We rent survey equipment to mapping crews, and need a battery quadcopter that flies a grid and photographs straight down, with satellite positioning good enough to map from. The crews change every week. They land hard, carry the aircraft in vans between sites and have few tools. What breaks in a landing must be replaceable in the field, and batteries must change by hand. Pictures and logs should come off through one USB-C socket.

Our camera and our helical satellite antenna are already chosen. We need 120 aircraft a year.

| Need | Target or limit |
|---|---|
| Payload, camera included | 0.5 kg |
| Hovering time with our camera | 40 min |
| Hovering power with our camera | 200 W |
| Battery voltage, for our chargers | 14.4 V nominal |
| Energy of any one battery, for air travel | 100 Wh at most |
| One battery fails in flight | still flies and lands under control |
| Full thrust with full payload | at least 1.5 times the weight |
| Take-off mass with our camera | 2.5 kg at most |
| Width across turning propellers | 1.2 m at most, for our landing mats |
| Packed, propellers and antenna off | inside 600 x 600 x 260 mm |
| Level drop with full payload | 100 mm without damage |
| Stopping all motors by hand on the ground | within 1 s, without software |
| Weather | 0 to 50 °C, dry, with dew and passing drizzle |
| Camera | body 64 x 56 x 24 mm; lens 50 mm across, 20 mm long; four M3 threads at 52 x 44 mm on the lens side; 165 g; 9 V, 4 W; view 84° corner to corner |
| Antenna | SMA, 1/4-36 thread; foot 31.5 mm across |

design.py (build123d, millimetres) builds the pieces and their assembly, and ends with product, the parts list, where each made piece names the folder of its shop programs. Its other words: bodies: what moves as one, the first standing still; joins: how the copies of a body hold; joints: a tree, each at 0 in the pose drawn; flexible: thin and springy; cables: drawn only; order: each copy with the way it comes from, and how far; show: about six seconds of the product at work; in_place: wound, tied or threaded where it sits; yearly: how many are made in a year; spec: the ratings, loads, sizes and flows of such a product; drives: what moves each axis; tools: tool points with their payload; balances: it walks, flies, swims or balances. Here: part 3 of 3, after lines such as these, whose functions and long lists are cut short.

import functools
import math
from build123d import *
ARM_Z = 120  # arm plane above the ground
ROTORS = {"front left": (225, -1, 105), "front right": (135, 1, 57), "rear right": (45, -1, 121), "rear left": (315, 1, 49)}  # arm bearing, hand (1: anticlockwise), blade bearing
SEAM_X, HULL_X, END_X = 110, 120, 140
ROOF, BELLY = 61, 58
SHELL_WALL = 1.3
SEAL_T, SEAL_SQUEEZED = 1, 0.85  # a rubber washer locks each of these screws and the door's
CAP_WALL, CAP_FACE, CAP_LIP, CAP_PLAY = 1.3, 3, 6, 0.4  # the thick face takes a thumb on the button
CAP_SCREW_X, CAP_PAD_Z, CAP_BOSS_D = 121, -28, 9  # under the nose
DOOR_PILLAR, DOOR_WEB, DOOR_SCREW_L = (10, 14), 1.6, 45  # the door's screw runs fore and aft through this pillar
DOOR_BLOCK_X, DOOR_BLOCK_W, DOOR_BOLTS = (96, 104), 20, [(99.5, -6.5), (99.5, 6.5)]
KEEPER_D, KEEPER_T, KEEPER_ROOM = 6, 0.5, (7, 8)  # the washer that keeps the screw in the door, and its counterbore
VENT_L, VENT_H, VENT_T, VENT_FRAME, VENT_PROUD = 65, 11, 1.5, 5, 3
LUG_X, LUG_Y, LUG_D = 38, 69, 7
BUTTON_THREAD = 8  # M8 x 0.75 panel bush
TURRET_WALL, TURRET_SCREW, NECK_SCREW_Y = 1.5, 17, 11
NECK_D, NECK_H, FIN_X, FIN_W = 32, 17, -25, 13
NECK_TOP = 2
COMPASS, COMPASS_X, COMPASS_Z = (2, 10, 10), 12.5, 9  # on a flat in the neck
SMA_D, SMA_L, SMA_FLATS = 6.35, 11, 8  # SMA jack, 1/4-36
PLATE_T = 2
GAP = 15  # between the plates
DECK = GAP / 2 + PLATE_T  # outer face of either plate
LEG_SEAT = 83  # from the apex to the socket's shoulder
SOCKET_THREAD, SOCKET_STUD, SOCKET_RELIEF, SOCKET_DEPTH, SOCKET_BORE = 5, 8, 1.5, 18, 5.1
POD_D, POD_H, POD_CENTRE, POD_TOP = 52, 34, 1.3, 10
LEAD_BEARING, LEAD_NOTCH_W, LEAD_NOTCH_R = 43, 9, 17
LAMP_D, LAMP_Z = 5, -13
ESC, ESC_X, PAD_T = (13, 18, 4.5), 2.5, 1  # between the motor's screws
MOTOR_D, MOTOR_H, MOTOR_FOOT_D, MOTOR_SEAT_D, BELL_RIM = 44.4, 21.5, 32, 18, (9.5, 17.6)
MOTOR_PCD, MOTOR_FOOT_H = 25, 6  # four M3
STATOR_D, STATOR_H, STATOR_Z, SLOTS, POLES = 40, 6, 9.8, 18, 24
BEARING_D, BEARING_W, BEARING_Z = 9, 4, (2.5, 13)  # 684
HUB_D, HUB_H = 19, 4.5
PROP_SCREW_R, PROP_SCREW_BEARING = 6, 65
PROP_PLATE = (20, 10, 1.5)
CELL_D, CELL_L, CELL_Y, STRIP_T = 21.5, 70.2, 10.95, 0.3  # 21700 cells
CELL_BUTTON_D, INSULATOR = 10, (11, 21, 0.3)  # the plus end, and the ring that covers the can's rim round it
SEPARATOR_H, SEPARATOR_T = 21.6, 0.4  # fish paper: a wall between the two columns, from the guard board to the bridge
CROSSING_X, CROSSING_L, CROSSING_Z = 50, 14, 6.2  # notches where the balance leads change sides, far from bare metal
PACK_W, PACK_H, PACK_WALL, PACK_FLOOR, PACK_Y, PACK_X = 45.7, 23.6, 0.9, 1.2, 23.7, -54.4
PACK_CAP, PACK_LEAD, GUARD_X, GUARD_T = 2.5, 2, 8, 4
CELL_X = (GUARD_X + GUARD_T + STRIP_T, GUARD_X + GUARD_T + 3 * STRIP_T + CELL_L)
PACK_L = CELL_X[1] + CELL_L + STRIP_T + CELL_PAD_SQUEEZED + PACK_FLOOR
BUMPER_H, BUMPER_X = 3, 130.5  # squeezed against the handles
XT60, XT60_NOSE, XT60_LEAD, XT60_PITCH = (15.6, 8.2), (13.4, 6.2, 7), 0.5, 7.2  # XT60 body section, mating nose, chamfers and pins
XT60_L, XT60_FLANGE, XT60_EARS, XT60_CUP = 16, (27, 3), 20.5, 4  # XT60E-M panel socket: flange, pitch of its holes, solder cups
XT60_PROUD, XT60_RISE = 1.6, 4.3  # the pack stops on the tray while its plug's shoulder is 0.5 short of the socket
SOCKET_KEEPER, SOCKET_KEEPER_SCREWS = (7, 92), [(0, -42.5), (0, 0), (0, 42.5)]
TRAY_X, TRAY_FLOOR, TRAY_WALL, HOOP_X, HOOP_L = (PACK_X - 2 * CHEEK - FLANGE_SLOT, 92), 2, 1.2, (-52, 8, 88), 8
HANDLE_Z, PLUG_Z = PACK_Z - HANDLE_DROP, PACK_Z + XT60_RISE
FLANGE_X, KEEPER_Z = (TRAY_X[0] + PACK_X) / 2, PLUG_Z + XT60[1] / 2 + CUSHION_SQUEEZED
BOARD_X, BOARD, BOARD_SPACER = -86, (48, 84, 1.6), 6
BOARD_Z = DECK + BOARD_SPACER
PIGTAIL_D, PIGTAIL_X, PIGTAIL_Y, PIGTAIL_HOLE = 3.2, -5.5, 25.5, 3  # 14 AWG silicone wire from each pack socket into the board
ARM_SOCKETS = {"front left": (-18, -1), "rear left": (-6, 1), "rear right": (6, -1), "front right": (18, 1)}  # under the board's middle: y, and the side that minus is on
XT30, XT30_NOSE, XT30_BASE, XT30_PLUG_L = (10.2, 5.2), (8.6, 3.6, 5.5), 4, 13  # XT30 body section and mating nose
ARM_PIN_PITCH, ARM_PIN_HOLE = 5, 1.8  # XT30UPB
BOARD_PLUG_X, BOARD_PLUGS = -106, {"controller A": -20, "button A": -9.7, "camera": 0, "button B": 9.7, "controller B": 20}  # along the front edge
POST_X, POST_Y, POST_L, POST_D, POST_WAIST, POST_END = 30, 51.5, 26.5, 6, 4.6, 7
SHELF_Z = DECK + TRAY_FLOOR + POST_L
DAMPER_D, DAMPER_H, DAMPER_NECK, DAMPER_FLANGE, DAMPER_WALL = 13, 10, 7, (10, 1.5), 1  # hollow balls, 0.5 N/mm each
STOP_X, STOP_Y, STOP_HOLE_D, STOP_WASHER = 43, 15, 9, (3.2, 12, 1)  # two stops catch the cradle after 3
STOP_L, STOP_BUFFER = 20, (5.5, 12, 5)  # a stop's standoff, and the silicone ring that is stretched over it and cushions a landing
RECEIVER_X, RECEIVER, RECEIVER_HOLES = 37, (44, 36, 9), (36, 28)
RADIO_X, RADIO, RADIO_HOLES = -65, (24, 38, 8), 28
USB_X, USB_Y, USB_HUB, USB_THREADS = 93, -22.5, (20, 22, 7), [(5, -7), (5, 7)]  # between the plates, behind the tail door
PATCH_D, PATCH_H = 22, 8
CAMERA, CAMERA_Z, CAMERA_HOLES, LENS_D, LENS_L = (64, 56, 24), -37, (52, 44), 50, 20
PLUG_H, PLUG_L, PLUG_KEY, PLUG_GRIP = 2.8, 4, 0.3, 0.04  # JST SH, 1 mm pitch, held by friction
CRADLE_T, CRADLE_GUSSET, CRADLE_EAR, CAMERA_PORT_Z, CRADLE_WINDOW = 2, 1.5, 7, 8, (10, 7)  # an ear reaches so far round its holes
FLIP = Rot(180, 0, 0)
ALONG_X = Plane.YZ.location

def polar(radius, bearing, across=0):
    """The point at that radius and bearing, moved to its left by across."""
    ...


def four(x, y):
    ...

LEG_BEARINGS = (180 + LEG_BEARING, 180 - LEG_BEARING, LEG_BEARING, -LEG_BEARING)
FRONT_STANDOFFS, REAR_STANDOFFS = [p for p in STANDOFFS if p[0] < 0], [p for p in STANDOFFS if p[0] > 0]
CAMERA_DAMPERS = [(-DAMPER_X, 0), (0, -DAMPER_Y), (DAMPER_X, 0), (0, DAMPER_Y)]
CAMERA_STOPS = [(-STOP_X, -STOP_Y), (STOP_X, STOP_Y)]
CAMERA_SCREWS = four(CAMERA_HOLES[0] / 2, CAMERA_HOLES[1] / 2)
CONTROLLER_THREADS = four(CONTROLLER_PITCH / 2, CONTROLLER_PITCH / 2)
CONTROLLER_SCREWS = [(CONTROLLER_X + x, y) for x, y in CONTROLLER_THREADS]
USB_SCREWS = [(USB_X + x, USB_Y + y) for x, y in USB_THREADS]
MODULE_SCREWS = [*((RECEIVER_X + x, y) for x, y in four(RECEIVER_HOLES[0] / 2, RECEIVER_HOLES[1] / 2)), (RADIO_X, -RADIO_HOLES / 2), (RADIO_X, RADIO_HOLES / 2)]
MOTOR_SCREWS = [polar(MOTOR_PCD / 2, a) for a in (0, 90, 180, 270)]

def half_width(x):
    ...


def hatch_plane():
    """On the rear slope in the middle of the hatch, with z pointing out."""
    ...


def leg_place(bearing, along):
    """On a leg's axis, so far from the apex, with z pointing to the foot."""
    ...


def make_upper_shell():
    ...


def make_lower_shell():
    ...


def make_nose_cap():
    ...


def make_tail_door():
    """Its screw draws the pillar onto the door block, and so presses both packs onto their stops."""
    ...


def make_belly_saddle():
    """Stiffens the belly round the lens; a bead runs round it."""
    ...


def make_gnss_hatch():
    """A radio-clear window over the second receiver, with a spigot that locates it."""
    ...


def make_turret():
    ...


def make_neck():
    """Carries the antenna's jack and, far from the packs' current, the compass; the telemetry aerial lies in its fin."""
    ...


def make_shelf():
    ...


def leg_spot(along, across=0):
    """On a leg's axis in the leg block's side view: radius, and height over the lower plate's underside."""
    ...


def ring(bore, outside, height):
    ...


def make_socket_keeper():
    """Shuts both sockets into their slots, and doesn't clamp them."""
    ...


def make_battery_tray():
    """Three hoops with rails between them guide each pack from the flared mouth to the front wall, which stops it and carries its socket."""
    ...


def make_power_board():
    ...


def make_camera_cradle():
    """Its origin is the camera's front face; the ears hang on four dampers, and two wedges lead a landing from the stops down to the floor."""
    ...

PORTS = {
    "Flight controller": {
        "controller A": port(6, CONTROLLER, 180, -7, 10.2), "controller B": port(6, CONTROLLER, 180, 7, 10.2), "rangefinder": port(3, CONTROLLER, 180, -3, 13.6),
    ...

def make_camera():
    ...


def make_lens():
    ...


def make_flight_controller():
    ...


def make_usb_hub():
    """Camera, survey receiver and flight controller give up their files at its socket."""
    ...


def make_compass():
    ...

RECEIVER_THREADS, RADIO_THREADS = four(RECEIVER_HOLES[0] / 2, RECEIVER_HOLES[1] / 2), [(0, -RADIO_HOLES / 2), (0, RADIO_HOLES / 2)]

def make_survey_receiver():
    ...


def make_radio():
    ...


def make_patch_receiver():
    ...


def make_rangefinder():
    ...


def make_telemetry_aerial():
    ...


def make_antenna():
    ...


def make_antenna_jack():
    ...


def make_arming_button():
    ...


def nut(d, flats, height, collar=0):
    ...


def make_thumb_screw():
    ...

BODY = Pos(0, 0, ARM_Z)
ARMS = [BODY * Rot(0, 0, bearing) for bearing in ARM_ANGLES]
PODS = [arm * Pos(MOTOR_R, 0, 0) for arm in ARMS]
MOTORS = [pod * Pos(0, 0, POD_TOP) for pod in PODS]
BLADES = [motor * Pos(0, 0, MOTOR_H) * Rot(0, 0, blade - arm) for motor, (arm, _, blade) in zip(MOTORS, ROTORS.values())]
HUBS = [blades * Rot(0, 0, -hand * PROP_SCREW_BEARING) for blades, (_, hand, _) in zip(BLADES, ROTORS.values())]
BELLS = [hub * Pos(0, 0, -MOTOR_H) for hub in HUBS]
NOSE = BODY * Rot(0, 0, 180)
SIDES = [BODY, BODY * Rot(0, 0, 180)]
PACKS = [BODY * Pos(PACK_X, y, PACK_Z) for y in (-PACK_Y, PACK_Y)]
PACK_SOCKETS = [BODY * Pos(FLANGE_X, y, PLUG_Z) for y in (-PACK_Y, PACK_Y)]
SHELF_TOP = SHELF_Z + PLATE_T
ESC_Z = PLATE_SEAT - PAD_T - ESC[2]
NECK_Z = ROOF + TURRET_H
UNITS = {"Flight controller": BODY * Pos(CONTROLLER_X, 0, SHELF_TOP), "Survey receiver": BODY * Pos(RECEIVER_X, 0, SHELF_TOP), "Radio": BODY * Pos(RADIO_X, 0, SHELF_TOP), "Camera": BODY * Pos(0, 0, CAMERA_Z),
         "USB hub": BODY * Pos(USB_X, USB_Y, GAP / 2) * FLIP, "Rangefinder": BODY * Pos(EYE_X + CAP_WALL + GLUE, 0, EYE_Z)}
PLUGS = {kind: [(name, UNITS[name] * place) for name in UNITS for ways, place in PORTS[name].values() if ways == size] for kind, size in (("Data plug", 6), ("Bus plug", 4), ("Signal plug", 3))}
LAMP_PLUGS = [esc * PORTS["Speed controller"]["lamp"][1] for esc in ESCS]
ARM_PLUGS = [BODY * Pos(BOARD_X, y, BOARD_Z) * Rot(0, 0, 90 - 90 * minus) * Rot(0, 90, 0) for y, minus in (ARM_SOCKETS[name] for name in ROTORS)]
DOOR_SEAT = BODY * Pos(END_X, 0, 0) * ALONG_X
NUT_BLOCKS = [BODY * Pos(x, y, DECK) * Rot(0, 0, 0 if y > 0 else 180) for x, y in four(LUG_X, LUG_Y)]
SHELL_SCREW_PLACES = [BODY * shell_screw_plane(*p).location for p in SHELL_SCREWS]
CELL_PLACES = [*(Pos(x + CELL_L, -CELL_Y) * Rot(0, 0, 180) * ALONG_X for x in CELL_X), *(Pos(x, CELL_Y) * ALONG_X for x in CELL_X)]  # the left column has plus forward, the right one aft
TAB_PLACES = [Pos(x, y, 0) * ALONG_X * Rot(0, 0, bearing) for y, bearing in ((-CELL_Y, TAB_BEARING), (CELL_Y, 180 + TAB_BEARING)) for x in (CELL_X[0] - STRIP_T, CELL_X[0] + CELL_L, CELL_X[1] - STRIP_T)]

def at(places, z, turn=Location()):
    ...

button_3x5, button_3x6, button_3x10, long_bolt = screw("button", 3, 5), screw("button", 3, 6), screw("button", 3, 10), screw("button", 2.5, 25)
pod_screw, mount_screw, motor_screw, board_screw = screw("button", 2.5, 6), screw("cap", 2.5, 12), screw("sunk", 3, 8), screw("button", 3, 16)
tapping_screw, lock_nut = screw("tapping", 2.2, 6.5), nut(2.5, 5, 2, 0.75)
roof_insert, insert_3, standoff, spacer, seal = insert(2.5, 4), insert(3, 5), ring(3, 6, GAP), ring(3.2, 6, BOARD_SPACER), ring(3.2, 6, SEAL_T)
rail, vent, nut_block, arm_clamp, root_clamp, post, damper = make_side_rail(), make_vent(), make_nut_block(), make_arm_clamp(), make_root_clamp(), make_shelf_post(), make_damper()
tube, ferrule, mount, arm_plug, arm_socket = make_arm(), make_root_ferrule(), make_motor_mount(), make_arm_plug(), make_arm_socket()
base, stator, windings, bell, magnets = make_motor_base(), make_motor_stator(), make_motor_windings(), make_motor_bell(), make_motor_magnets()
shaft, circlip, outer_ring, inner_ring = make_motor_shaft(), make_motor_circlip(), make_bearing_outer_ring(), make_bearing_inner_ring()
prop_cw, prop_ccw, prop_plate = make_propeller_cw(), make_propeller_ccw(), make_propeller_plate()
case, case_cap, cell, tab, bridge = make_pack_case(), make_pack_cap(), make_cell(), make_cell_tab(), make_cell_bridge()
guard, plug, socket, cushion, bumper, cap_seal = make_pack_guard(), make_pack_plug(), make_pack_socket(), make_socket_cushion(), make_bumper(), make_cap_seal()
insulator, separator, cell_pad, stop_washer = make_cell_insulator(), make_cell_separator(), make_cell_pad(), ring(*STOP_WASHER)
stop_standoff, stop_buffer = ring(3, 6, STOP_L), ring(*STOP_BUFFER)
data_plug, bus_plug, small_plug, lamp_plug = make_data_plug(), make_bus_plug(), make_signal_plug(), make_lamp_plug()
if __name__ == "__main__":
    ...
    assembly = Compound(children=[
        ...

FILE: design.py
        *[rotor * bell for rotor in BELLS],  # Motor bell
        *[rotor * magnets for rotor in BELLS],  # Motor magnets
        *[rotor * shaft for rotor in BELLS],  # Motor shaft
        *[rotor * Pos(0, 0, BEARING_Z[0] - 0.6) * circlip for rotor in BELLS],  # Motor circlip
        *[place * prop_cw for place in BLADES[0::2]],  # Propeller CW
        *[place * prop_ccw for place in BLADES[1::2]],  # Propeller CCW
        *[hub * Pos(0, 0, HUB_H) * prop_plate for hub in HUBS],  # Propeller plate
        *[hub * Pos(x, 0, HUB_H + PROP_PLATE[2]) * button_3x10 for hub in HUBS for x in (-PROP_SCREW_R, PROP_SCREW_R)],  # Propeller screw
        BODY * Pos(0, 0, DECK) * make_battery_tray(),  # Battery tray-1
        *[pack * case for pack in PACKS],  # Pack case
        *[pack * case_cap for pack in PACKS],  # Pack cap
        *[pack * place * cell for pack in PACKS for place in CELL_PLACES],  # Cell
        *[pack * place * Pos(0, 0, CELL_L - INSULATOR[2]) * insulator for pack in PACKS for place in CELL_PLACES],  # Cell insulator
        *[pack * Plane.XZ.offset(-SEPARATOR_T / 2).location * separator for pack in PACKS],  # Cell separator
        *[pack * Pos(PACK_L - PACK_FLOOR, 0, 0) * cell_pad for pack in PACKS],  # Cell pad
        *[pack * place * tab for pack in PACKS for place in TAB_PLACES],  # Cell tab
        *[pack * Pos(CELL_X[1] + CELL_L, 0, 0) * ALONG_X * bridge for pack in PACKS],  # Cell bridge
        *[pack * guard for pack in PACKS],  # Pack guard
        *[pack * Pos(0, 0, XT60_RISE) * plug for pack in PACKS],  # Pack plug
        *[place * socket for place in PACK_SOCKETS],  # Pack socket
        *[place * cushion for place in PACK_SOCKETS],  # Socket cushion
        BODY * Pos(FLANGE_X, 0, KEEPER_Z) * make_socket_keeper(),  # Socket keeper-1
        *[Pos(FLANGE_X, 0) * place * tapping_screw for place in at(SOCKET_KEEPER_SCREWS, KEEPER_Z + PLATE_T)],  # Keeper screw
        *[place * arm_socket for place in ARM_PLUGS],  # Arm socket
        *[place * arm_plug for place in ARM_PLUGS],  # Arm plug
        BODY * Pos(BOARD_X, 0, BOARD_Z) * make_power_board(),  # Power board-1
        *[place * spacer for place in at(FRONT_STANDOFFS, DECK)],  # Board spacer
        *[place * board_screw for place in at(FRONT_STANDOFFS, BOARD_Z + BOARD[2])],  # Board screw
        *[place * post for place in at(four(POST_X, POST_Y), DECK + TRAY_FLOOR)],  # Shelf post
        *[place * button_3x10 for place in at(four(POST_X, POST_Y), GAP / 2, FLIP)],  # Post screw
        BODY * Pos(0, 0, SHELF_Z) * make_shelf(),  # Shelf-1
        *[place * button_3x6 for place in at(four(POST_X, POST_Y), SHELF_TOP)],  # Shelf screw
        *[place * damper for place in at(CAMERA_DAMPERS, -DECK - DAMPER_H / 2)],  # Damper
        *[place * stop_standoff for place in at(CAMERA_STOPS, -DECK - STOP_L)],  # Stop standoff
        *[place * stop_buffer for place in at(CAMERA_STOPS, -DECK - STOP_L)],  # Stop buffer
        *[place * stop_washer for place in at(CAMERA_STOPS, -DECK - STOP_L, FLIP)],  # Stop washer
        *[place * button_3x6 for place in at(CAMERA_STOPS, -GAP / 2) + at(CAMERA_STOPS, -DECK - STOP_L - STOP_WASHER[2], FLIP)],  # Stop screw
        *[place * button_3x5 for place in at(CONTROLLER_SCREWS, SHELF_Z, FLIP)],  # Controller screw
        UNITS["Flight controller"] * make_flight_controller(),  # Flight controller-1
        UNITS["Survey receiver"] * make_survey_receiver(),  # Survey receiver-1
        UNITS["Radio"] * make_radio(),  # Radio-1
        *[place * button_3x5 for place in at(MODULE_SCREWS, SHELF_Z, FLIP)],  # Module screw
        UNITS["USB hub"] * make_usb_hub(),  # USB hub-1
        *[place * button_3x5 for place in at(USB_SCREWS, DECK)],  # Hub screw
        UNITS["Camera"] * make_camera_cradle(),  # Camera cradle-1
        UNITS["Camera"] * make_camera(),  # Camera-1
        UNITS["Camera"] * make_lens(),  # Lens-1
        *[place * button_3x6 for place in at(CAMERA_SCREWS, CAMERA_Z - CRADLE_T, FLIP)],  # Camera screw
        *[place * data_plug for _, place in PLUGS["Data plug"]],  # Data plug
        *[place * bus_plug for _, place in PLUGS["Bus plug"]],  # Bus plug
        *[place * small_plug for _, place in PLUGS["Signal plug"]],  # Signal plug
        *[side * rail for side in SIDES],  # Side rail
        *[side * Plane.XZ.offset(half_width(0) + VENT_PROUD - VENT_T - 0.3).location * vent for side in SIDES],  # Vent
        BODY * make_upper_shell(),  # Upper shell-1
        *[place * nut_block for place in NUT_BLOCKS],  # Nut block
        *[place * FLIP * roof_insert for place in NUT_BLOCKS],  # Roof insert
        *[place * long_bolt for place in at(four(LUG_X, LUG_Y), -DECK, FLIP)],  # Roof screw
        BODY * make_gnss_hatch(),  # GNSS hatch-1
        BODY * hatch_plane().offset(-SHELL_WALL).location * make_patch_receiver(),  # Patch receiver-1
        BODY * Pos(0, 0, ROOF) * make_turret(),  # Turret-1
        *[place * tapping_screw for place in at(four(TURRET_SCREW, TURRET_SCREW), ROOF - SHELL_WALL, FLIP)],  # Turret screw
        BODY * Pos(0, 0, NECK_Z) * make_neck(),  # Neck-1
        *[place * tapping_screw for place in at([(0, -NECK_SCREW_Y), (0, NECK_SCREW_Y)], NECK_Z - TURRET_WALL, FLIP)],  # Neck screw
        BODY * Pos(FIN_X + TURRET_WALL, 0, NECK_Z + 1) * make_telemetry_aerial(),  # Telemetry aerial-1
        BODY * Pos(COMPASS_X, 0, NECK_Z + COMPASS_Z) * make_compass(),  # Compass-1
        BODY * Pos(0, 0, NECK_Z + NECK_H - NECK_TOP) * make_antenna_jack(),  # Antenna jack-1
        BODY * Pos(0, 0, NECK_Z + NECK_H) * nut(SMA_D, SMA_FLATS, 2),  # Jack nut-1
        BODY * Pos(0, 0, NECK_Z + NECK_H) * make_antenna(),  # Antenna-1
        BODY * make_lower_shell(),  # Lower shell-1
        BODY * make_belly_saddle(),  # Belly saddle-1
        *[place * seal for place in SHELL_SCREW_PLACES],  # Belly washer
        *[place * Pos(0, 0, SEAL_SQUEEZED) * button_3x6 for place in SHELL_SCREW_PLACES],  # Belly screw
        BODY * make_nose_cap(),  # Nose cap-1
        UNITS["Rangefinder"] * make_rangefinder(),  # Rangefinder-1
        BODY * Pos(-END_X, 0, 0) * Rot(0, -90, 0) * make_arming_button(),  # Arming button-1
        BODY * Pos(CAP_FACE - END_X, 0, 0) * Rot(0, 90, 0) * nut(BUTTON_THREAD, 13, 4),  # Button nut-1
        BODY * Pos(-CAP_SCREW_X, 0, CAP_PAD_Z) * FLIP * button_3x10,  # Nose screw-1
        BODY * make_tail_door(),  # Tail door-1
        *[end * cap_seal for end in (NOSE, BODY)],  # Cap seal
        *[BODY * Pos(BUMPER_X, y, HANDLE_Z) * ALONG_X * bumper for y in (-PACK_Y, PACK_Y)],  # Bumper
        DOOR_SEAT * seal,  # Door washer-1
        DOOR_SEAT * Pos(0, 0, SEAL_SQUEEZED) * make_thumb_screw(),  # Door screw-1
        BODY * Pos(DOOR_BLOCK_X[1] + KEEPER_T, 0, 0) * ALONG_X * ring(3 - PLUG_GRIP, KEEPER_D, KEEPER_T),  # Door screw keeper-1
    ])


# ---------------------------------------------------------------- wiring
def spot(place, x=0, y=0, z=0):
    return (place * Pos(x, y, z)).position


def numbers(vector):
    return [round(v, 3) + 0.0 for v in vector]

def lead(d, colour, corners):
    """A cable along straight runs between the corners, which are rounded to 3.2 diameters."""
    ways = [(b - a).normalized() for a, b in zip(corners, corners[1:])]
    through = [(corners[0], ways[0])]
    for corner, a, b in zip(corners[1:], ways, ways[1:]):
        half, radius = math.radians(a.get_angle(b)) / 2, 3.2 * d
        if half < 0.01:
            continue
        reach = radius * math.tan(half)
        through.append((corner - a * reach, a))
        if half > 0.5:
            through.append((corner + (b - a).normalized() * radius * (1 / math.cos(half) - 1), (a + b).normalized()))
        through.append((corner + b * reach, b))
    through.append((corners[-1], ways[-1]))
    return {"d": d, "finish": f"{colour} rubber", "through": [["frame", numbers(p), numbers(way)] for p, way in through]}


def on_body(*points):
    return [spot(BODY, *p) for p in points]


def plugged(name, socket, straight):
    """A cable's last run into a unit's plug."""
    place = UNITS[name] * PORTS[name][socket][1]
    return [spot(place, 0, 0, straight), spot(place)]


def arm_leads(name, arm, pod):
    """Power pair from the board and signal pair from the flight controller through the tube; phases and lamp inside the pod.
    Each has a loop in the pod, so that the drive lifts 20 and the lamp's plug comes to hand."""
    (socket_y, minus), beside, level, signal, over = ARM_SOCKETS[name], 1.1, -0.8, (0, 0.8), 3.5
    out, face, middle = spot(arm, 1) - spot(arm), ESC_X + ESC[0] / 2, ESC_Z + ESC[2] / 2
    side, leads = math.copysign(1, out.Y), []
    for colour, pole in (("red", -minus), ("black", minus)):
        y, across = socket_y + pole * ARM_PIN_PITCH / 2, pole * beside
        lane, start = side * (12 if out.X < 0 else 6) + across, spot(arm, 0, across, level)
        way = on_body((BOARD_X, y, BOARD_Z - XT30_BASE - XT30_PLUG_L), (BOARD_X, y, -8.2), (-72, y, -8.2), (-57, lane, level))
        loop = [spot(pod, x, across, z) for x, z in ((0, level), (5.5, middle - 13), (face + 8, middle - 13), (face + 8, middle), (face, middle))]
        leads.append(lead(2, colour, [*way, start + out * ((lane - start.Y) / out.Y), *loop]))
    x, start = math.copysign(11, out.X), spot(arm, 0, signal[0], over)
    way = plugged("Flight controller", name, 8)[::-1] + on_body((x, side * 44, 51), (x, side * 52, 38), (x, side * 52, over))
    loop = [spot(pod, *p) for p in ((1, *signal), (5, -6, -7), (face + 5.5, -6, -7), (face + 5.5, -6, middle), (face, -6, middle))]
    leads.append(lead(1.2, "white", [*way, start + out * ((x - start.X) / out.X), spot(arm, 29, signal[0], over), spot(arm, 36, *signal), *loop]))
    for across in (-1.6, 0, 1.6):
        path = ((18.6, POD_TOP + STATOR_Z - 1.3), (18.6, -4), (9.2, -4), (9.2, ESC_Z))
        leads.append(lead(1.2, "black", [spot(pod, *polar(r, LEAD_BEARING, across), z) for r, z in path]))
    for colour, x in (("red", -0.6), ("black", 0.6)):
        path = ((0, LAMP_Z + 4), (0, -4.7), (5.5, -4.7), (5.5, -10.5), (14.5, -10), (14.5, middle), (ESC[1] / 2, middle))
        leads.append(lead(0.8, colour, [spot(pod, x, y, z) for y, z in path]))
    return leads


def pack_leads(pack):
    """Balance leads from the three joints between the cells to the guard board; two pass the separator's notches, to miss the front tabs."""
    joint, end, guard = CELL_X[0] + CELL_L, CELL_X[1] + CELL_L, GUARD_X + GUARD_T
    taps = ((joint, (-1.3, 7.5), (2.2, 7.6)), (joint, (1.3, -7.5), (-2.2, -7.6)), (end, (1.3, 7.4), (2.2, 9.6)))
    return [lead(1, "yellow", [spot(pack, x, *tap), spot(pack, CROSSING_X + CROSSING_L / 2, *tap), spot(pack, CROSSING_X - CROSSING_L / 2, *lane), spot(pack, guard, *lane)]) for x, tap, lane in taps]


def pigtails(socket, side):
    """A pack socket hangs on these two alone, so no force reaches the board's solder."""
    leads = []
    for colour, across in (("red", -XT60_PITCH / 2), ("black", XT60_PITCH / 2)):
        x, y = BOARD_X + PIGTAIL_X, side * PIGTAIL_Y + across
        leads.append(lead(PIGTAIL_D, colour, [spot(socket, XT60_FLANGE[1] / 2 - XT60_L - XT60_CUP, across), *on_body((x, y, PLUG_Z), (x, y, BOARD_Z + BOARD[2]))]))
    return leads


def avionics_leads():
    """The cables from the roof have a loop each, so that it lifts 90 before they are unplugged; the nose's three let it come 60 forward."""
    turret_coil = [(x, y, ROOF + z) for x, y, z in ((-3.6, 0, 15), (-3.6, -11, 13), (11, -11, 11), (11, 11, 9), (-13, 11, 7), (-13, 0, 6), (-3.6, 0, 5))]
    top, patch, front = BOARD_Z + BOARD[2], BODY * hatch_plane().location, BOARD_PLUG_X
    camera_y, button_a, button_b, compass_z, lane = BOARD_PLUGS["camera"], BOARD_PLUGS["button A"], BOARD_PLUGS["button B"], NECK_Z + COMPASS_Z - 3, GAP / 2 - 1.7
    leads = []
    for name in ("controller A", "controller B"):
        y = BOARD_PLUGS[name]
        leads.append(lead(1.8, "grey", on_body((front, y, top), (front, y, 30), (-80, y * 1.2, 44), (-68, y * 1.15, 51.5)) + plugged("Flight controller", name, 11)))
    for name, y, x, rise in (("Flight controller", -7, 0, (-8, -42, 45)), ("Survey receiver", -10, 5, (8, -42, 45))):
        way = on_body((56, y, lane), (x, y, lane), (x, -52, lane), (x, -52, 34), rise)
        leads.append(lead(1.4, "black", plugged("USB hub", name, 8)[::-1] + way + plugged(name, "usb", 13)))
    return [
        *leads,
        lead(1.4, "black", plugged("USB hub", "Camera", 6)[::-1] + on_body((72, -5, -4)) + plugged("Camera", "usb", 34)),
        lead(1.4, "red", on_body((front, camera_y, top), (front, camera_y, 22), (-115.5, camera_y, 22), (-115.5, camera_y, -5), (-62, camera_y, -5)) + plugged("Camera", "camera", 30)),
        lead(1.2, "grey", plugged("Rangefinder", "rangefinder", 4.5)[::-1] + on_body((-113, -14, 25), (-119, -14, -8), (-119, -28, -8), (-116, -28, 24), (-111, -12, 31), (-100, -6, 34.5), (-76, -3, 50.6)) + plugged("Flight controller", "rangefinder", 17)),
        lead(1.2, "red", on_body((14 - END_X, -1.3, 0), (-121.5, -1.3, 0), (-121.5, -14, 3), (-122, -36, -8), (-114, -36, 27), (front, button_a, 27), (front, button_a, top))),
        lead(1.2, "red", on_body((14 - END_X, 1.3, 0), (-121, 1.3, 0), (-121, 14, 0), (-121, 30, -10), (-116, 30, 26), (front, button_b, 27), (front, button_b, top))),
        lead(1.2, "grey", plugged("Radio", "radio", 9)[::-1] + plugged("Flight controller", "radio", 9)),
        lead(1.2, "grey", plugged("Flight controller", "receiver", 5)[::-1] + plugged("Survey receiver", "receiver", 5)),
        lead(1.2, "grey", [spot(patch, -PATCH_D / 2, 0, -5), spot(patch, -PATCH_D / 2 - 8, 0, -5), *on_body((56, 33, 52), (28, 33, 53)), *plugged("Flight controller", "patch", 33)]),
        lead(1.8, "black", on_body((0, 0, NECK_Z + NECK_H - NECK_TOP - 8), (0, 0, 52), (54, -6, 52.5), (54, -34, 48.5), (39, -34, 45), (39, -RECEIVER[1] / 2, 45))),
        lead(1.1, "black", on_body((FIN_X + TURRET_WALL + 1.6, 0, NECK_Z + 10), (-3.6, 0, NECK_Z + 10), *turret_coil, (-3.6, 0, 57.8), (-48, 0, 57.8), (-59, 0, 55), (-59, 0, SHELF_TOP + RADIO[2]))),
        lead(1.1, "grey", on_body((COMPASS_X - COMPASS[0], 0, compass_z), (3.6, 0, compass_z), *((-x, -y, z) for x, y, z in turret_coil), (3.6, 0, 57), (18, 11, 55)) + plugged("Flight controller", "compass", 14)),
        lead(1.2, "blue", plugged("Camera", "trigger", 28)[::-1] + on_body((-4, 56, 34), (-4, 44, 47)) + plugged("Flight controller", "trigger", 13)),
        lead(1.2, "yellow", plugged("Camera", "sync", 28)[::-1] + on_body((4, 56, 34), (8, 42, 45)) + plugged("Survey receiver", "sync", 12)),
    ]


# ---------------------------------------------------------------- the product
def made(folder, material, finish):
    return {"folder": folder, "material": material, "finish": finish}


def unit(name, material, finish, grams, threads=()):
    return {"bought": name, "material": material, "finish": finish, "grams": grams, **({"threads": list(threads)} if threads else {})}


def thread(d, pitch, x, y, z0, z1, male=False):
    return {"male": male, "d": d, "pitch": pitch, "from": [x, y, z0], "to": [x, y, z1]}


def copies(name, *which):
    """Copies by number; one number n means 1 to n."""
    return [f"{name}-{k}" for k in (range(1, which[0] + 1) if len(which) == 1 else which)]


def share(name, each, k):
    """The copies that belong to the k-th arm, pack or end."""
    return [f"{name}-{(k - 1) * each + i + 1}" for i in range(each)]


def put(names, way=None, travel=30):
    names = [names] if isinstance(names, str) else names
    return {"put": names, "from": numbers(way), "travel": travel} if way else {"put": names}


def group(name, *steps):
    return {"group": name, "steps": list(steps)}


def z_of(place):
    return spot(place, 0, 0, 1) - spot(place)


ABOVE, BELOW, AHEAD, ASTERN, RIGHT = (0, 0, 1), (0, 0, -1), (-1, 0, 0), (1, 0, 0), (0, 1, 0)
OWN_TABS = ((0, 1), (2,), (3, 4), (5,))  # of each cell in a pack, front end first
MOTOR = "brushless outrunner motor 4006, 18 slots 24 poles, 450 KV, 16 A, shaft 4"
SMA_PITCH = 0.706  # 1/4-36
LEG_THREAD = {"male": False, "d": SOCKET_THREAD, "pitch": 0.8, "from": [*leg_spot(LEG_SEAT), 0], "to": [*leg_spot(LEG_SEAT - SOCKET_STUD - 1), 0]}
PROPELLERS = ("Propeller CW-1", "Propeller CCW-1", "Propeller CW-2", "Propeller CCW-2")
BULKHEADS = ("Bulkhead-1", "Tail bulkhead-1")
INSERT_HOSTS = [("Tongue insert-1", "Bulkhead-1"), ("Door insert-1", "Door block-1"), *(pair for k in (1, 2, 3, 4) for pair in ((f"Roof insert-{k}", f"Nut block-{k}"), (f"Belly insert-{k}", BULKHEADS[(k - 1) // 2])))]
CARBON, WHITE, BLACK_ANODISED = "#26252c paint", "#ececf2 paint", "black anodised"


def motor_fixed(k):
    return [f"Motor base-{k}", f"Motor stator-{k}", f"Motor windings-{k}", *share("Bearing outer ring", 2, k)]


def motor_turning(k):
    return [f"Motor bell-{k}", f"Motor magnets-{k}", f"Motor shaft-{k}", f"Motor circlip-{k}", *share("Bearing inner ring", 2, k)]


def arm_steps(k):
    """Ferrule and mount are bonded in one jig, which holds the flats level with the mount's top."""
    inward = spot(ARMS[k - 1]) - spot(ARMS[k - 1], 1)
    return [
        group(f"drive {k}", put(motor_fixed(k) + motor_turning(k)), put(f"Motor plate-{k}", BELOW), put(share("Motor screw", 4, k), BELOW), put(f"Thermal pad-{k}", BELOW), put(f"Speed controller-{k}", BELOW),
              put(f"Lamp plug-{k}", z_of(LAMP_PLUGS[k - 1]), PLUG_L + 2)),
        group(f"tube {k}", put(f"Arm-{k}"), put(f"Arm sleeve-{k}", -inward), put(f"Root ferrule-{k}", inward), put(f"Root sleeve-{k}", inward)),
        group(f"arm {k}", put(f"Pod-{k}"), put(f"Lamp-{k}", ABOVE, 40), put(f"Motor mount-{k}", ABOVE) | {"path": [numbers(inward * -2), [0, 0, 30]]}, put(f"@tube {k}", inward, 40), put(f"Pod screw-{k}", BELOW),
              put(f"@drive {k}", ABOVE), put(share("Mount screw", 4, k), BELOW)),
        put(f"@arm {k}", -inward, 90)]


def plug_copies(*names):
    """Each plug in these units: its copy, its unit's copy and its place."""
    return [(f"{kind}-{k}", f"{name}-1", place) for kind, plugs in PLUGS.items() for k, (name, place) in enumerate(plugs, 1) if name in names]


def plug_steps(*names):
    return [put(copy, z_of(place), PLUG_L + 2) for copy, _, place in plug_copies(*names)]


def leg_steps(k):
    way = z_of(leg_place(LEG_BEARINGS[k - 1], 0))
    return [group(f"leg {k}", put(f"Leg socket-{k}"), put(f"Leg-{k}", way), put(f"Leg tip-{k}", way)), put(f"@leg {k}", way, 40)]


def pack_steps(k):
    """Each cell gets its ring and its tabs while it lies alone; the tabs' tails are soldered in the cusps, and the bridge is welded from behind."""
    cells, rings, tabs = share("Cell", 4, k), share("Cell insulator", 4, k), share("Cell tab", 6, k)
    singles = [group(f"cell {k}.{i}", put(cells[i]), put(rings[i], AHEAD if i < 2 else ASTERN), *(put(tabs[t], way) for t, way in zip(own, (AHEAD, ASTERN)))) for i, own in enumerate(OWN_TABS)]
    return [
        *singles,
        group(f"cells {k}", put(f"@cell {k}.0"), put(f"@cell {k}.1", ASTERN), put(f"Cell separator-{k}", RIGHT), put(f"@cell {k}.2", RIGHT), put(f"@cell {k}.3", ASTERN, 80),
              put(f"Cell bridge-{k}", ASTERN), put(f"Pack guard-{k}", AHEAD), put(f"Pack plug-{k}", AHEAD)),
        group(f"pack {k}", put(f"Pack case-{k}"), put(f"Cell pad-{k}", AHEAD, 170), put(f"@cells {k}", AHEAD, 170), put(f"Pack cap-{k}", AHEAD)),
        put(f"@pack {k}", ASTERN, 200)]


def pack_joins(k):
    cells, rings, tabs = share("Cell", 4, k), share("Cell insulator", 4, k), share("Cell tab", 6, k)
    joins = [[f"Pack cap-{k}", f"Pack case-{k}", "glue"], [f"Cell pad-{k}", f"Pack case-{k}", "glue"], [f"Cell separator-{k}", cells[0], "glue"], [f"Pack plug-{k}", f"Pack guard-{k}", "solder"], [f"Pack plug-{k}", f"Pack cap-{k}", "glue"]]
    for cell, insulator, own in zip(cells, rings, OWN_TABS):
        joins += [[insulator, cell, "glue"], [cell, f"Pack case-{k}", "glue"], *([tabs[t], cell, "weld"] for t in own)]
    for front, first, second, rear_cell in ((*tabs[:3], cells[1]), (*tabs[3:], cells[3])):
        joins += [[front, f"Pack guard-{k}", "solder"], [first, second, "solder"], [f"Cell bridge-{k}", rear_cell, "weld"]]
    return joins


product = {
    "name": "Survey quadcopter",
    "yearly": 120,
    "pieces": {
        "Upper shell": made("upper_shell", "ASA", CARBON),
        "Lower shell": made("lower_shell", "ASA", CARBON),
        "Side rail": made("side_rail", "resin", WHITE),
        "Vent": made("vent", "ASA", "black plastic"),
        "Nose cap": made("nose_cap", "ASA", WHITE),
        "Tail door": made("tail_door", "ASA", WHITE),
        "Belly saddle": made("belly_saddle", "resin", WHITE),
        "GNSS hatch": made("gnss_hatch", "resin", WHITE),
        "Turret": made("turret", "ASA", CARBON),
        "Neck": made("neck", "ASA", WHITE),
        "Nut block": made("nut_block", "ASA", "black plastic"),
        "Upper plate": made("upper_plate", "phenolic laminate", "black plastic"),
        "Lower plate": made("lower_plate", "phenolic laminate", "black plastic"),
        "Shelf": made("shelf", "phenolic laminate", "black plastic"),
        "Arm clamp": made("arm_clamp", "aluminium 6061-T6", BLACK_ANODISED),
        "Root clamp": made("root_clamp", "aluminium 6061-T6", BLACK_ANODISED),
        "Root ferrule": made("root_ferrule", "aluminium 7075-T6", BLACK_ANODISED),
        "Motor mount": made("motor_mount", "aluminium 6061-T6", BLACK_ANODISED),
        "Bulkhead": made("bulkhead", "ASA", "grey plastic"),
        "Tail bulkhead": made("tail_bulkhead", "ASA", "grey plastic"),
        "Door block": made("door_block", "ASA", "grey plastic"),
        "Shelf post": {**made("shelf_post", "aluminium 6061-T6", "orange anodised"), "threads": [thread(3, 0.5, 0, 0, 0, POST_END), thread(3, 0.5, 0, 0, POST_L, POST_L - POST_END)]},
        "Leg block": {**made("leg_block", "aluminium 6061-T6", BLACK_ANODISED), "threads": [LEG_THREAD]},
        "Mirrored leg block": {**made("mirrored_leg_block", "aluminium 6061-T6", BLACK_ANODISED), "threads": [LEG_THREAD]},
        "Leg socket": {**made("leg_socket", "aluminium 7075-T6", WHITE), "threads": [thread(SOCKET_THREAD, 0.8, 0, 0, -SOCKET_RELIEF, -SOCKET_STUD, male=True)]},
        "Pod": made("pod", "ASA", WHITE),
        "Motor plate": made("motor_plate", "aluminium 6061-T6", "#3c3a48 anodised"),
        "Propeller plate": made("propeller_plate", "aluminium 6061-T6", BLACK_ANODISED),
        "Battery tray": made("battery_tray", "ASA", "grey plastic"),
        "Pack case": made("pack_case", "ASA", "#30507a plastic"),
        "Pack cap": made("pack_cap", "ASA", "#30507a plastic"),
        "Cell tab": made("cell_tab", "copper", "copper"),
        "Cell bridge": made("cell_bridge", "copper", "copper"),
        "Cell separator": made("cell_separator", "card", "card"),
        "Socket keeper": made("socket_keeper", "phenolic laminate", "black plastic"),
        "Camera cradle": made("camera_cradle", "ASA", "grey plastic"),
        "Power board": made("power_board", "FR4", "green plastic"),
        "Arm": unit("roll-wrapped carbon tube 12 x 10, ground, cut to 283, one wall drilled 2.7", "carbon fibre", "#1c1b21 plastic", 15),
        "Leg": unit("pultruded glass fibre rod 5, black, cut to 111.4", "glass fibre", "#1c1b21 plastic", 4.3),
        **{f"Propeller {name}": unit(f"carbon propeller 15 x 5.5, {hand}, balanced, bore 4, two holes 12 apart", "carbon fibre", "#55535f plastic", 21) for name, hand in (("CW", "clockwise"), ("CCW", "anticlockwise"))},
        "Motor base": unit(MOTOR, "aluminium 7075", BLACK_ANODISED, 9, [thread(3, 0.5, x, y, 0, MOTOR_FOOT_H) for x, y in MOTOR_SCREWS]),
        "Motor stator": unit(MOTOR, "silicon steel", "dark grey paint", 22),
        "Motor windings": unit(MOTOR, "copper", "copper", 14),
        "Motor bell": unit(MOTOR, "aluminium and steel", BLACK_ANODISED, 12, [thread(3, 0.5, x, 0, MOTOR_H, MOTOR_H - 4) for x in (-PROP_SCREW_R, PROP_SCREW_R)]),
        "Motor magnets": unit(MOTOR, "neodymium magnet", "nickel", 7),
        "Motor shaft": unit(MOTOR, "stainless steel 420", "stainless steel", 2.6),
        "Motor circlip": unit(MOTOR, "spring steel", "blackened steel", 0.06),
        "Bearing outer ring": unit(MOTOR, "bearing steel 100Cr6", "steel", 0.7),
        "Bearing inner ring": unit(MOTOR, "bearing steel 100Cr6", "steel", 0.3),
        "Speed controller": unit("brushless speed controller 20 A, 3S to 6S, active braking, coated, with lamp output", "FR4", "blue plastic", 5),
        "Thermal pad": unit("self-adhesive thermal pad, 1 mm", "acrylic", "light grey plastic", 0.35),
        "Lamp": {"bought": "LED 5", "finish": "white plastic"},
        "Cell": unit("lithium-ion cell 21700, 3.6 V 5 Ah, 60 A", "steel", "#3f9a6a plastic", 70),
        "Cell insulator": unit("self-adhesive fish-paper ring for 21700 cells, 21 x 11 x 0.3", "card", "#3b5a48 paint", 0.08),
        "Cell pad": unit("self-adhesive EPDM foam tape 12 x 3, cut to 36", "foam", "black rubber", 0.2),
        "Pack guard": unit("4S protection and balancing board 50 A, common port for charge and load, with thermistor and 60 A fuse", "FR4", "green plastic", 8),
        "Pack plug": unit("XT60 connector, female, 60 A", "PA6", "yellow plastic", 3.5),
        "Pack socket": unit("XT60E-M panel connector, male, 60 A", "PA6", "yellow plastic", 4.5),
        "Socket cushion": unit("self-adhesive EPDM foam tape 3 x 2, cut to 73", "foam", "black rubber", 0.07),
        "Cap seal": unit("self-adhesive EPDM sponge D-strip 3 x 3, cut to 148", "foam", "black rubber", 0.4),
        "Arm socket": unit("XT30UPB board connector, female, 15 A", "PA6", "yellow plastic", 0.9),
        "Arm plug": unit("XT30U connector, male, 15 A", "PA6", "yellow plastic", 1),
        "Flight controller": unit("flight controller with two inertial units on a damped, weighted carrier, barometer and USB, 5 V 2 W, 30.5 mm pattern", "PC", "#c0281e plastic", 28, [thread(3, 0.5, x, y, 0, 4) for x, y in CONTROLLER_THREADS]),
        "USB hub": unit("USB 2.0 hub, three ports, with USB-C socket, 5 V 0.3 W", "ABS", "dark grey plastic", 4, [thread(3, 0.5, x, y, 0, 4) for x, y in USB_THREADS]),
        "Compass": unit("three-axis compass board, I2C, 5 V 0.01 W", "FR4", "blue plastic", 0.4),
        "Survey receiver": unit("L1/L2 GNSS receiver with PPK logger and USB, 5 V 1 W", "aluminium", "plain aluminium", 22, [thread(3, 0.5, x, y, 0, 4) for x, y in RECEIVER_THREADS]),
        "Patch receiver": unit("GNSS module with patch antenna, 5 V 0.2 W", "ABS", "beige plastic", 8),
        "Radio": unit("2.4 GHz telemetry radio, AES-128, 5 V 1.5 W", "aluminium", "blue anodised", 14, [thread(3, 0.5, x, y, 0, 4) for x, y in RADIO_THREADS]),
        "Telemetry aerial": unit("2.4 GHz self-adhesive board antenna", "FR4", "black plastic", 0.5),
        "Antenna": unit("helical L1/L2 GNSS antenna, SMA", "PC", "#2e2d35 plastic", 19, [thread(SMA_D, SMA_PITCH, 0, 0, 3, SMA_L - 1)]),
        "Antenna jack": unit("SMA bulkhead jack 1/4-36", "brass", "brass", 3, [thread(SMA_D, SMA_PITCH, 0, 0, 0, SMA_L, male=True)]),
        "Jack nut": unit("SMA panel nut 1/4-36", "brass", "brass", 0.4, [thread(SMA_D, SMA_PITCH, 0, 0, 0, 2)]),
        "Rangefinder": unit("time-of-flight rangefinder, 8 m, 5 V 0.3 W", "ABS", "dark grey plastic", 2),
        "Arming button": unit("panel push button 8 mm, latching, two poles, gold contacts, red, 0.5 A", "aluminium", "#8c1420 anodised", 3, [thread(BUTTON_THREAD, 0.75, 0, 0, 0, -8, male=True)]),
        "Camera": unit("24 MP APS-C mapping camera with trigger, flash sync and USB, 9 V 4 W", "aluminium", "dark grey paint", 105, [thread(3, 0.5, x, y, 0, 5) for x, y in CAMERA_SCREWS]),
        "Lens": unit("24 MP APS-C mapping camera with trigger, flash sync and USB, 9 V 4 W", "aluminium and glass", "black paint", 60),
        "Data plug": unit("JST SH crimp plug, 6 ways, keyed", "PA6", "white plastic", 0.1),
        "Bus plug": unit("JST SH crimp plug, 4 ways, keyed", "PA6", "white plastic", 0.07),
        "Signal plug": unit("JST SH crimp plug, 3 ways, keyed", "PA6", "white plastic", 0.06),
        "Lamp plug": unit("JST SH crimp plug, 2 ways, keyed", "PA6", "white plastic", 0.04),
        "Damper": {**unit("hollow gimbal damper ball 13 x 10, 30 Shore A, 0.5 N/mm, for 7 mm holes in 2 mm plates", "silicone", "blue rubber", 0.8), "flexible": True},
        "Leg tip": unit("rubber end cap for 5 mm rod", "rubber", "black rubber", 0.1),
        **{name: unit("EPDM washer M3, 3.2 x 6 x 1", "rubber EPDM", "black rubber", 0.024) for name in ("Belly washer", "Door washer")},
        "Bumper": {"bought": "FOOT 10x3"},
        "Standoff": unit("aluminium round spacer M3 x 15, threaded, outside 6", "aluminium", "plain aluminium", 0.91, [thread(3, 0.5, 0, 0, 0, GAP)]),
        "Arm sleeve": unit("nylon sleeve 9 x 10 x 6", "PA6", "white plastic", 0.1),
        "Root sleeve": unit("nylon sleeve 6 x 7 x 6", "PA6", "white plastic", 0.06),
        "Stop standoff": unit("aluminium round spacer M3 x 20, threaded, outside 6", "aluminium", "plain aluminium", 1.21, [thread(3, 0.5, 0, 0, 0, STOP_L)]),
        "Stop buffer": unit("silicone spacer washer 5.5 x 12 x 5, 40 Shore A", "silicone", "blue rubber", 0.51),
        "Stop washer": unit("wide washer M3, 3.2 x 12 x 1", "stainless steel 304", "stainless steel", 0.83),
        "Door screw keeper": unit("nylon retaining washer for M3 screws, 6 x 0.5", "PA6", "white plastic", 0.012),
        "Board spacer": unit("aluminium round spacer M3 x 6, plain, outside 6", "aluminium", "plain aluminium", 0.33),
        "Door screw": unit("knurled thumb screw M3 x 45, with collar, head 12 x 7.5", "stainless steel 303", "stainless steel", 5.7, [thread(3, 0.5, 0, 0, 0, -DOOR_SCREW_L, male=True)]),
        **{name: {"bought": size, "finish": "stainless steel"} for size, names in {
            "ISO7380 M2.5x25": ("Clamp bolt", "Door block bolt", "Roof screw"), "ISO7380 M2.5x6": ("Pod screw",), "ISO4762 M2.5x12": ("Mount screw",), "ISO10642 M3x8": ("Motor screw",),
            "ISO7380 M3x5": ("Hub screw", "Controller screw", "Module screw"), "ISO7380 M3x6": ("Frame screw", "Stop screw", "Camera screw", "Shelf screw", "Belly screw"), "ISO7380 M3x10": ("Bulkhead screw", "Post screw", "Nose screw", "Propeller screw"),
            "ISO7380 M3x16": ("Board screw",), "TAPPING 2.2x6.5": ("Turret screw", "Neck screw", "Keeper screw"), "ISO10511 M2.5": ("Clamp nut", "Door block nut"), "ISO4035 M8x0.75": ("Button nut",)}.items() for name in names},
        "Roof insert": {"bought": "INSERT M2.5x4"},
        "Belly insert": {"bought": "INSERT M3x5"},
        "Tongue insert": {"bought": "INSERT M3x5"},
        "Door insert": {"bought": "INSERT M3x5"},
    },
    "bodies": {"frame": ["Lower plate-1"], **{f"{name} rotor": [*motor_turning(k), PROPELLERS[k - 1], f"Propeller plate-{k}", *share("Propeller screw", 2, k)] for k, name in enumerate(ROTORS, 1)}},
    # Screws that go into metal have a nylon locking patch, unless they have a lock nut or a rubber washer; so have the leg sockets, which take a 7 spanner.
    "joins": [
        *([piece, "Upper shell-1", "glue"] for piece in (*copies("Nut block", 4), "GNSS hatch-1")),
        *([copy, host, "press"] for copy, host, _ in plug_copies(*UNITS)),  # plugged in, and pulled out by hand
        *([f"{plug}-{k}", f"{host}-{k}", "press"] for plug, host in (("Arm plug", "Arm socket"), ("Lamp plug", "Speed controller")) for k in (1, 2, 3, 4)),  # likewise
        ["Door screw keeper-1", "Door screw-1", "press"], ["Compass-1", "Neck-1", "glue"], ["Cap seal-1", "Nose cap-1", "glue"], ["Cap seal-2", "Tail door-1", "glue"],
        ["Belly saddle-1", "Lower shell-1", "glue"], ["Patch receiver-1", "GNSS hatch-1", "glue"], ["Telemetry aerial-1", "Neck-1", "glue"], ["Rangefinder-1", "Nose cap-1", "glue"],
        *(join for k in (1, 2) for join in ([f"Vent-{k}", f"Side rail-{k}", "glue"], [f"Bumper-{k}", "Tail door-1", "glue"], [f"Socket cushion-{k}", f"Pack socket-{k}", "glue"], *pack_joins(k))),
        *([f"Stop buffer-{k}", f"Stop standoff-{k}", "press"] for k in (1, 2)),
        *([insert_copy, host, "press"] for insert_copy, host in INSERT_HOSTS),  # knurled, and melted in with a hot tip
        *(join for k in (1, 2, 3, 4) for join in (
            [f"Leg-{k}", f"Leg socket-{k}", "glue"], [f"Leg tip-{k}", f"Leg-{k}", "press"], [f"Root sleeve-{k}", f"Root ferrule-{k}", "glue"],
            *([f"{name}-{k}", f"Arm-{k}", "glue"] for name in ("Arm sleeve", "Root ferrule", "Motor mount")), [f"Arm socket-{k}", "Power board-1", "solder"],
            [f"Arm-{k}", f"Pod-{k}", "glue"], [f"Lamp-{k}", f"Pod-{k}", "glue"], [f"Thermal pad-{k}", f"Motor plate-{k}", "glue"], [f"Speed controller-{k}", f"Thermal pad-{k}", "glue"],
            [f"Arm clamp-{k}", f"Arm-{k}", "clamp"], [f"Root clamp-{k}", f"Root ferrule-{k}", "clamp"])),
    ],
    "joints": [{"name": f"{name} rotor", "type": "hinge", "on": "frame", "moves": f"{name} rotor", "at": numbers(motor.position), "axis": [0, 0, hand]} for (name, (_, hand, _)), motor in zip(ROTORS.items(), MOTORS)],
    # A rotor lifts 5.2 N at 3,500 rpm and 0.10 N m, and 10.5 N at 5,000 rpm and 0.21 N m.
    "drives": [{"joint": f"{name} rotor", "by": [f"Motor base-{k}", f"Motor bell-{k}"], "rated": 0.15, "peak": 0.25, "speed": 30000} for k, name in enumerate(ROTORS, 1)],
    "tools": [{"on": "Camera cradle-1", "at": [0, 0, ARM_Z + CAMERA_Z], "payload_kg": 0.5}],
    "balances": True,
    # Rails:
    #   packs A and B, 14.4 V 5 Ah each, cells of 60 A -> 60 A fuse and 50 A guard -> XT60 -> 14 AWG pigtails -> ideal diode, one a pack -> shunt -> bus, 14 A in hover and 46 A at full thrust on a low pack
    #   bus -> left and right motor switch, 23 A each -> XT30 -> 18 AWG pair in each arm, 11.5 A -> 20 A speed controller -> three phases to the motor, two leads to the lamp
    #   bus -> two 5 V 2 A regulators -> flight controller inputs A and B, each with the total current and the voltage of its own pack, read ahead of the diode
    #   bus -> 9 V 2 A regulator -> camera
    #   bus -> return switch, one a pack -> pack: above 17.5 V, more than a full pack has, it passes the braking rotors' current; the bus stays under 20 V, and the speed controllers bear 25
    # Either pack alone bears full thrust; the controller doesn't arm, or comes home, when one reads low or absent.
    # The flight controller feeds and reads the survey receiver, patch receiver, compass, radio and rangefinder, one cable each,
    #   triggers the camera, and commands each speed controller on a twisted pair; the camera's flash sync goes to the survey receiver.
    # Data: camera, survey receiver and flight controller each have a lead to the USB hub, which the computer on its socket feeds.
    # Stop: the latching button on the nose has two poles, each with its own lead and plug. Either holds both motor switches on, and a capacitor bridges 0.1 s of chatter in both.
    #   Let out, it cuts all four drives within 0.5 s without the controller. In flight the ground station disarms the controller.
    # Twisted pairs and multi-core leads are one cable each, and the signal plugs on the power board and those on the coaxes are left out
    "cables": [*(cable for name, arm, pod in zip(ROTORS, ARMS, PODS) for cable in arm_leads(name, arm, pod)), *(cable for pack in PACKS for cable in pack_leads(pack)),
               *pigtails(PACK_SOCKETS[0], -1), *pigtails(PACK_SOCKETS[1], 1), *avionics_leads()],
    "order": [
        put("Upper plate-1"), put("Battery tray-1", ABOVE), put(copies("Shelf post", 4), ABOVE), put(copies("Post screw", 4), BELOW),
        group("hub", put("USB hub-1"), *plug_steps("USB hub")),
        put("@hub", BELOW), put(copies("Hub screw", 2), ABOVE),
        # The deck lies upside down on a fixture that backs the bolts' heads: they stand as studs and locate the clamps and the lower plate.
        put(copies("Clamp bolt", 16) + copies("Door block bolt", 2), ABOVE, 40), put(copies("Root clamp", 4) + copies("Arm clamp", 4), BELOW),
        group("door block", put("Door block-1"), put("Door insert-1", AHEAD)),
        put("@door block", BELOW),
        group("front bulkhead", put("Bulkhead-1"), put("Tongue insert-1", BELOW), *(put(f"Belly insert-{k}", z_of(SHELL_SCREW_PLACES[k - 1])) for k in (1, 2))),
        group("tail bulkhead", put("Tail bulkhead-1"), *(put(f"Belly insert-{k}", z_of(SHELL_SCREW_PLACES[k - 1])) for k in (3, 4))),
        group("keel", put("Lower plate-1"), put(copies("Stop standoff", 2), BELOW), put(copies("Stop screw", 2), ABOVE), put(copies("Standoff", 8), ABOVE), put(copies("Frame screw", 4), BELOW),
              put("@front bulkhead", BELOW), put("@tail bulkhead", BELOW), put(copies("Bulkhead screw", 4), BELOW)),
        put("@keel", BELOW, 40), put(copies("Door block nut", 2), BELOW), put(copies("Frame screw", *range(5, 9)), ABOVE, 40),
        *(step for k, outward in ((1, (0, -1, 0)), (2, RIGHT)) for step in (group(f"rail {k}", put(f"Side rail-{k}"), put(f"Vent-{k}", outward)), put(f"@rail {k}", outward, 40))),
        *(step for k in (1, 2, 3, 4) for step in arm_steps(k)),
        put(copies("Leg block", 2) + copies("Mirrored leg block", 2), BELOW), put(copies("Clamp nut", 16), BELOW),
        put(copies("Board spacer", 4), ABOVE),
        group("board", put("Power board-1"), put(copies("Arm socket", 4), BELOW)),
        put("@board", ABOVE), put(copies("Board screw", 4), ABOVE), put(copies("Arm plug", 4), BELOW),
        *(step for k in (1, 2) for step in (group(f"socket {k}", put(f"Pack socket-{k}"), put(f"Socket cushion-{k}") | {"in_place": "wound"}), put(f"@socket {k}", ABOVE))),
        put("Socket keeper-1", ABOVE), put(copies("Keeper screw", 3), ABOVE),
        group("avionics", put("Shelf-1"), put(["Flight controller-1", "Survey receiver-1", "Radio-1"], ABOVE), put(copies("Module screw", 6) + copies("Controller screw", 4), BELOW),
              *plug_steps("Flight controller", "Survey receiver", "Radio")),
        put("@avionics", ABOVE), put(copies("Shelf screw", 4), ABOVE),
        group("mast", put("Neck-1"), put("Telemetry aerial-1", BELOW) | {"path": [[12, 0, 0], [0, 0, -40]]}, put("Compass-1", BELOW, 50), put("Antenna jack-1", BELOW, 50), put("Jack nut-1", ABOVE),
              put("Turret-1", BELOW, 40), put(copies("Neck screw", 2), BELOW)),
        *(group(f"nut block {k}", put(f"Nut block-{k}"), put(f"Roof insert-{k}", BELOW)) for k in (1, 2, 3, 4)),
        group("hatch", put("GNSS hatch-1"), put("Patch receiver-1", -hatch_plane().z_dir)),
        group("roof", put("Upper shell-1"), *(put(f"@nut block {k}", BELOW, 40) for k in (1, 2, 3, 4)), put("@hatch", hatch_plane().z_dir), put("@mast", ABOVE), put(copies("Turret screw", 4), BELOW, 70)),
        put("@roof", ABOVE, 70), put(copies("Roof screw", 4), BELOW, 40),
        group("payload", put(["Camera-1", "Lens-1"]), *plug_steps("Camera"), put("Camera cradle-1", BELOW, 50), put(copies("Camera screw", 4), BELOW), put(copies("Damper", 4), ABOVE)),
        put("@payload", BELOW, 50), put(copies("Stop buffer", 2), BELOW), put(copies("Stop washer", 2), BELOW), put(copies("Stop screw", 3, 4), BELOW),
        group("belly", put("Lower shell-1"), put("Belly saddle-1", BELOW, 50)),
        put("@belly", BELOW, 70), *(put(f"Belly {name}-{k}", z_of(place)) for k, place in enumerate(SHELL_SCREW_PLACES, 1) for name in ("washer", "screw")),
        *(step for k in (1, 2, 3, 4) for step in leg_steps(k)),
        group("nose", put("Nose cap-1"), put("Cap seal-1", ABOVE, 40), put("Rangefinder-1", ASTERN), *plug_steps("Rangefinder"), put("Arming button-1", AHEAD), put("Button nut-1", ASTERN, 40)),
        put("@nose", AHEAD, 40), put("Nose screw-1", BELOW),
        *pack_steps(1), *pack_steps(2),
        group("door", put("Tail door-1"), put("Cap seal-2", ABOVE, 40), put(copies("Bumper", 2), AHEAD), put("Door washer-1", ASTERN), put("Door screw-1", ASTERN, 60), put("Door screw keeper-1", AHEAD)),
        put("@door", ASTERN, 60),
        put("Antenna-1", ABOVE),
        put(list(PROPELLERS), ABOVE), put(copies("Propeller plate", 4), ABOVE), put(copies("Propeller screw", 8), ABOVE),
    ],
    "show": [
        *({"move": {f"{name} rotor": 360}, "seconds": 0.5} for name in ROTORS),
        {"move": {f"{name} rotor": 1080 for name in ROTORS}, "seconds": 1.2},
        {"move": {f"{name} rotor": 4680 for name in ROTORS}, "seconds": 3, "steady": True},
    ],
    "spec": {"grams": 2160, "volts": 14.4, "watts": 200, "run_hours": 0.67},
}
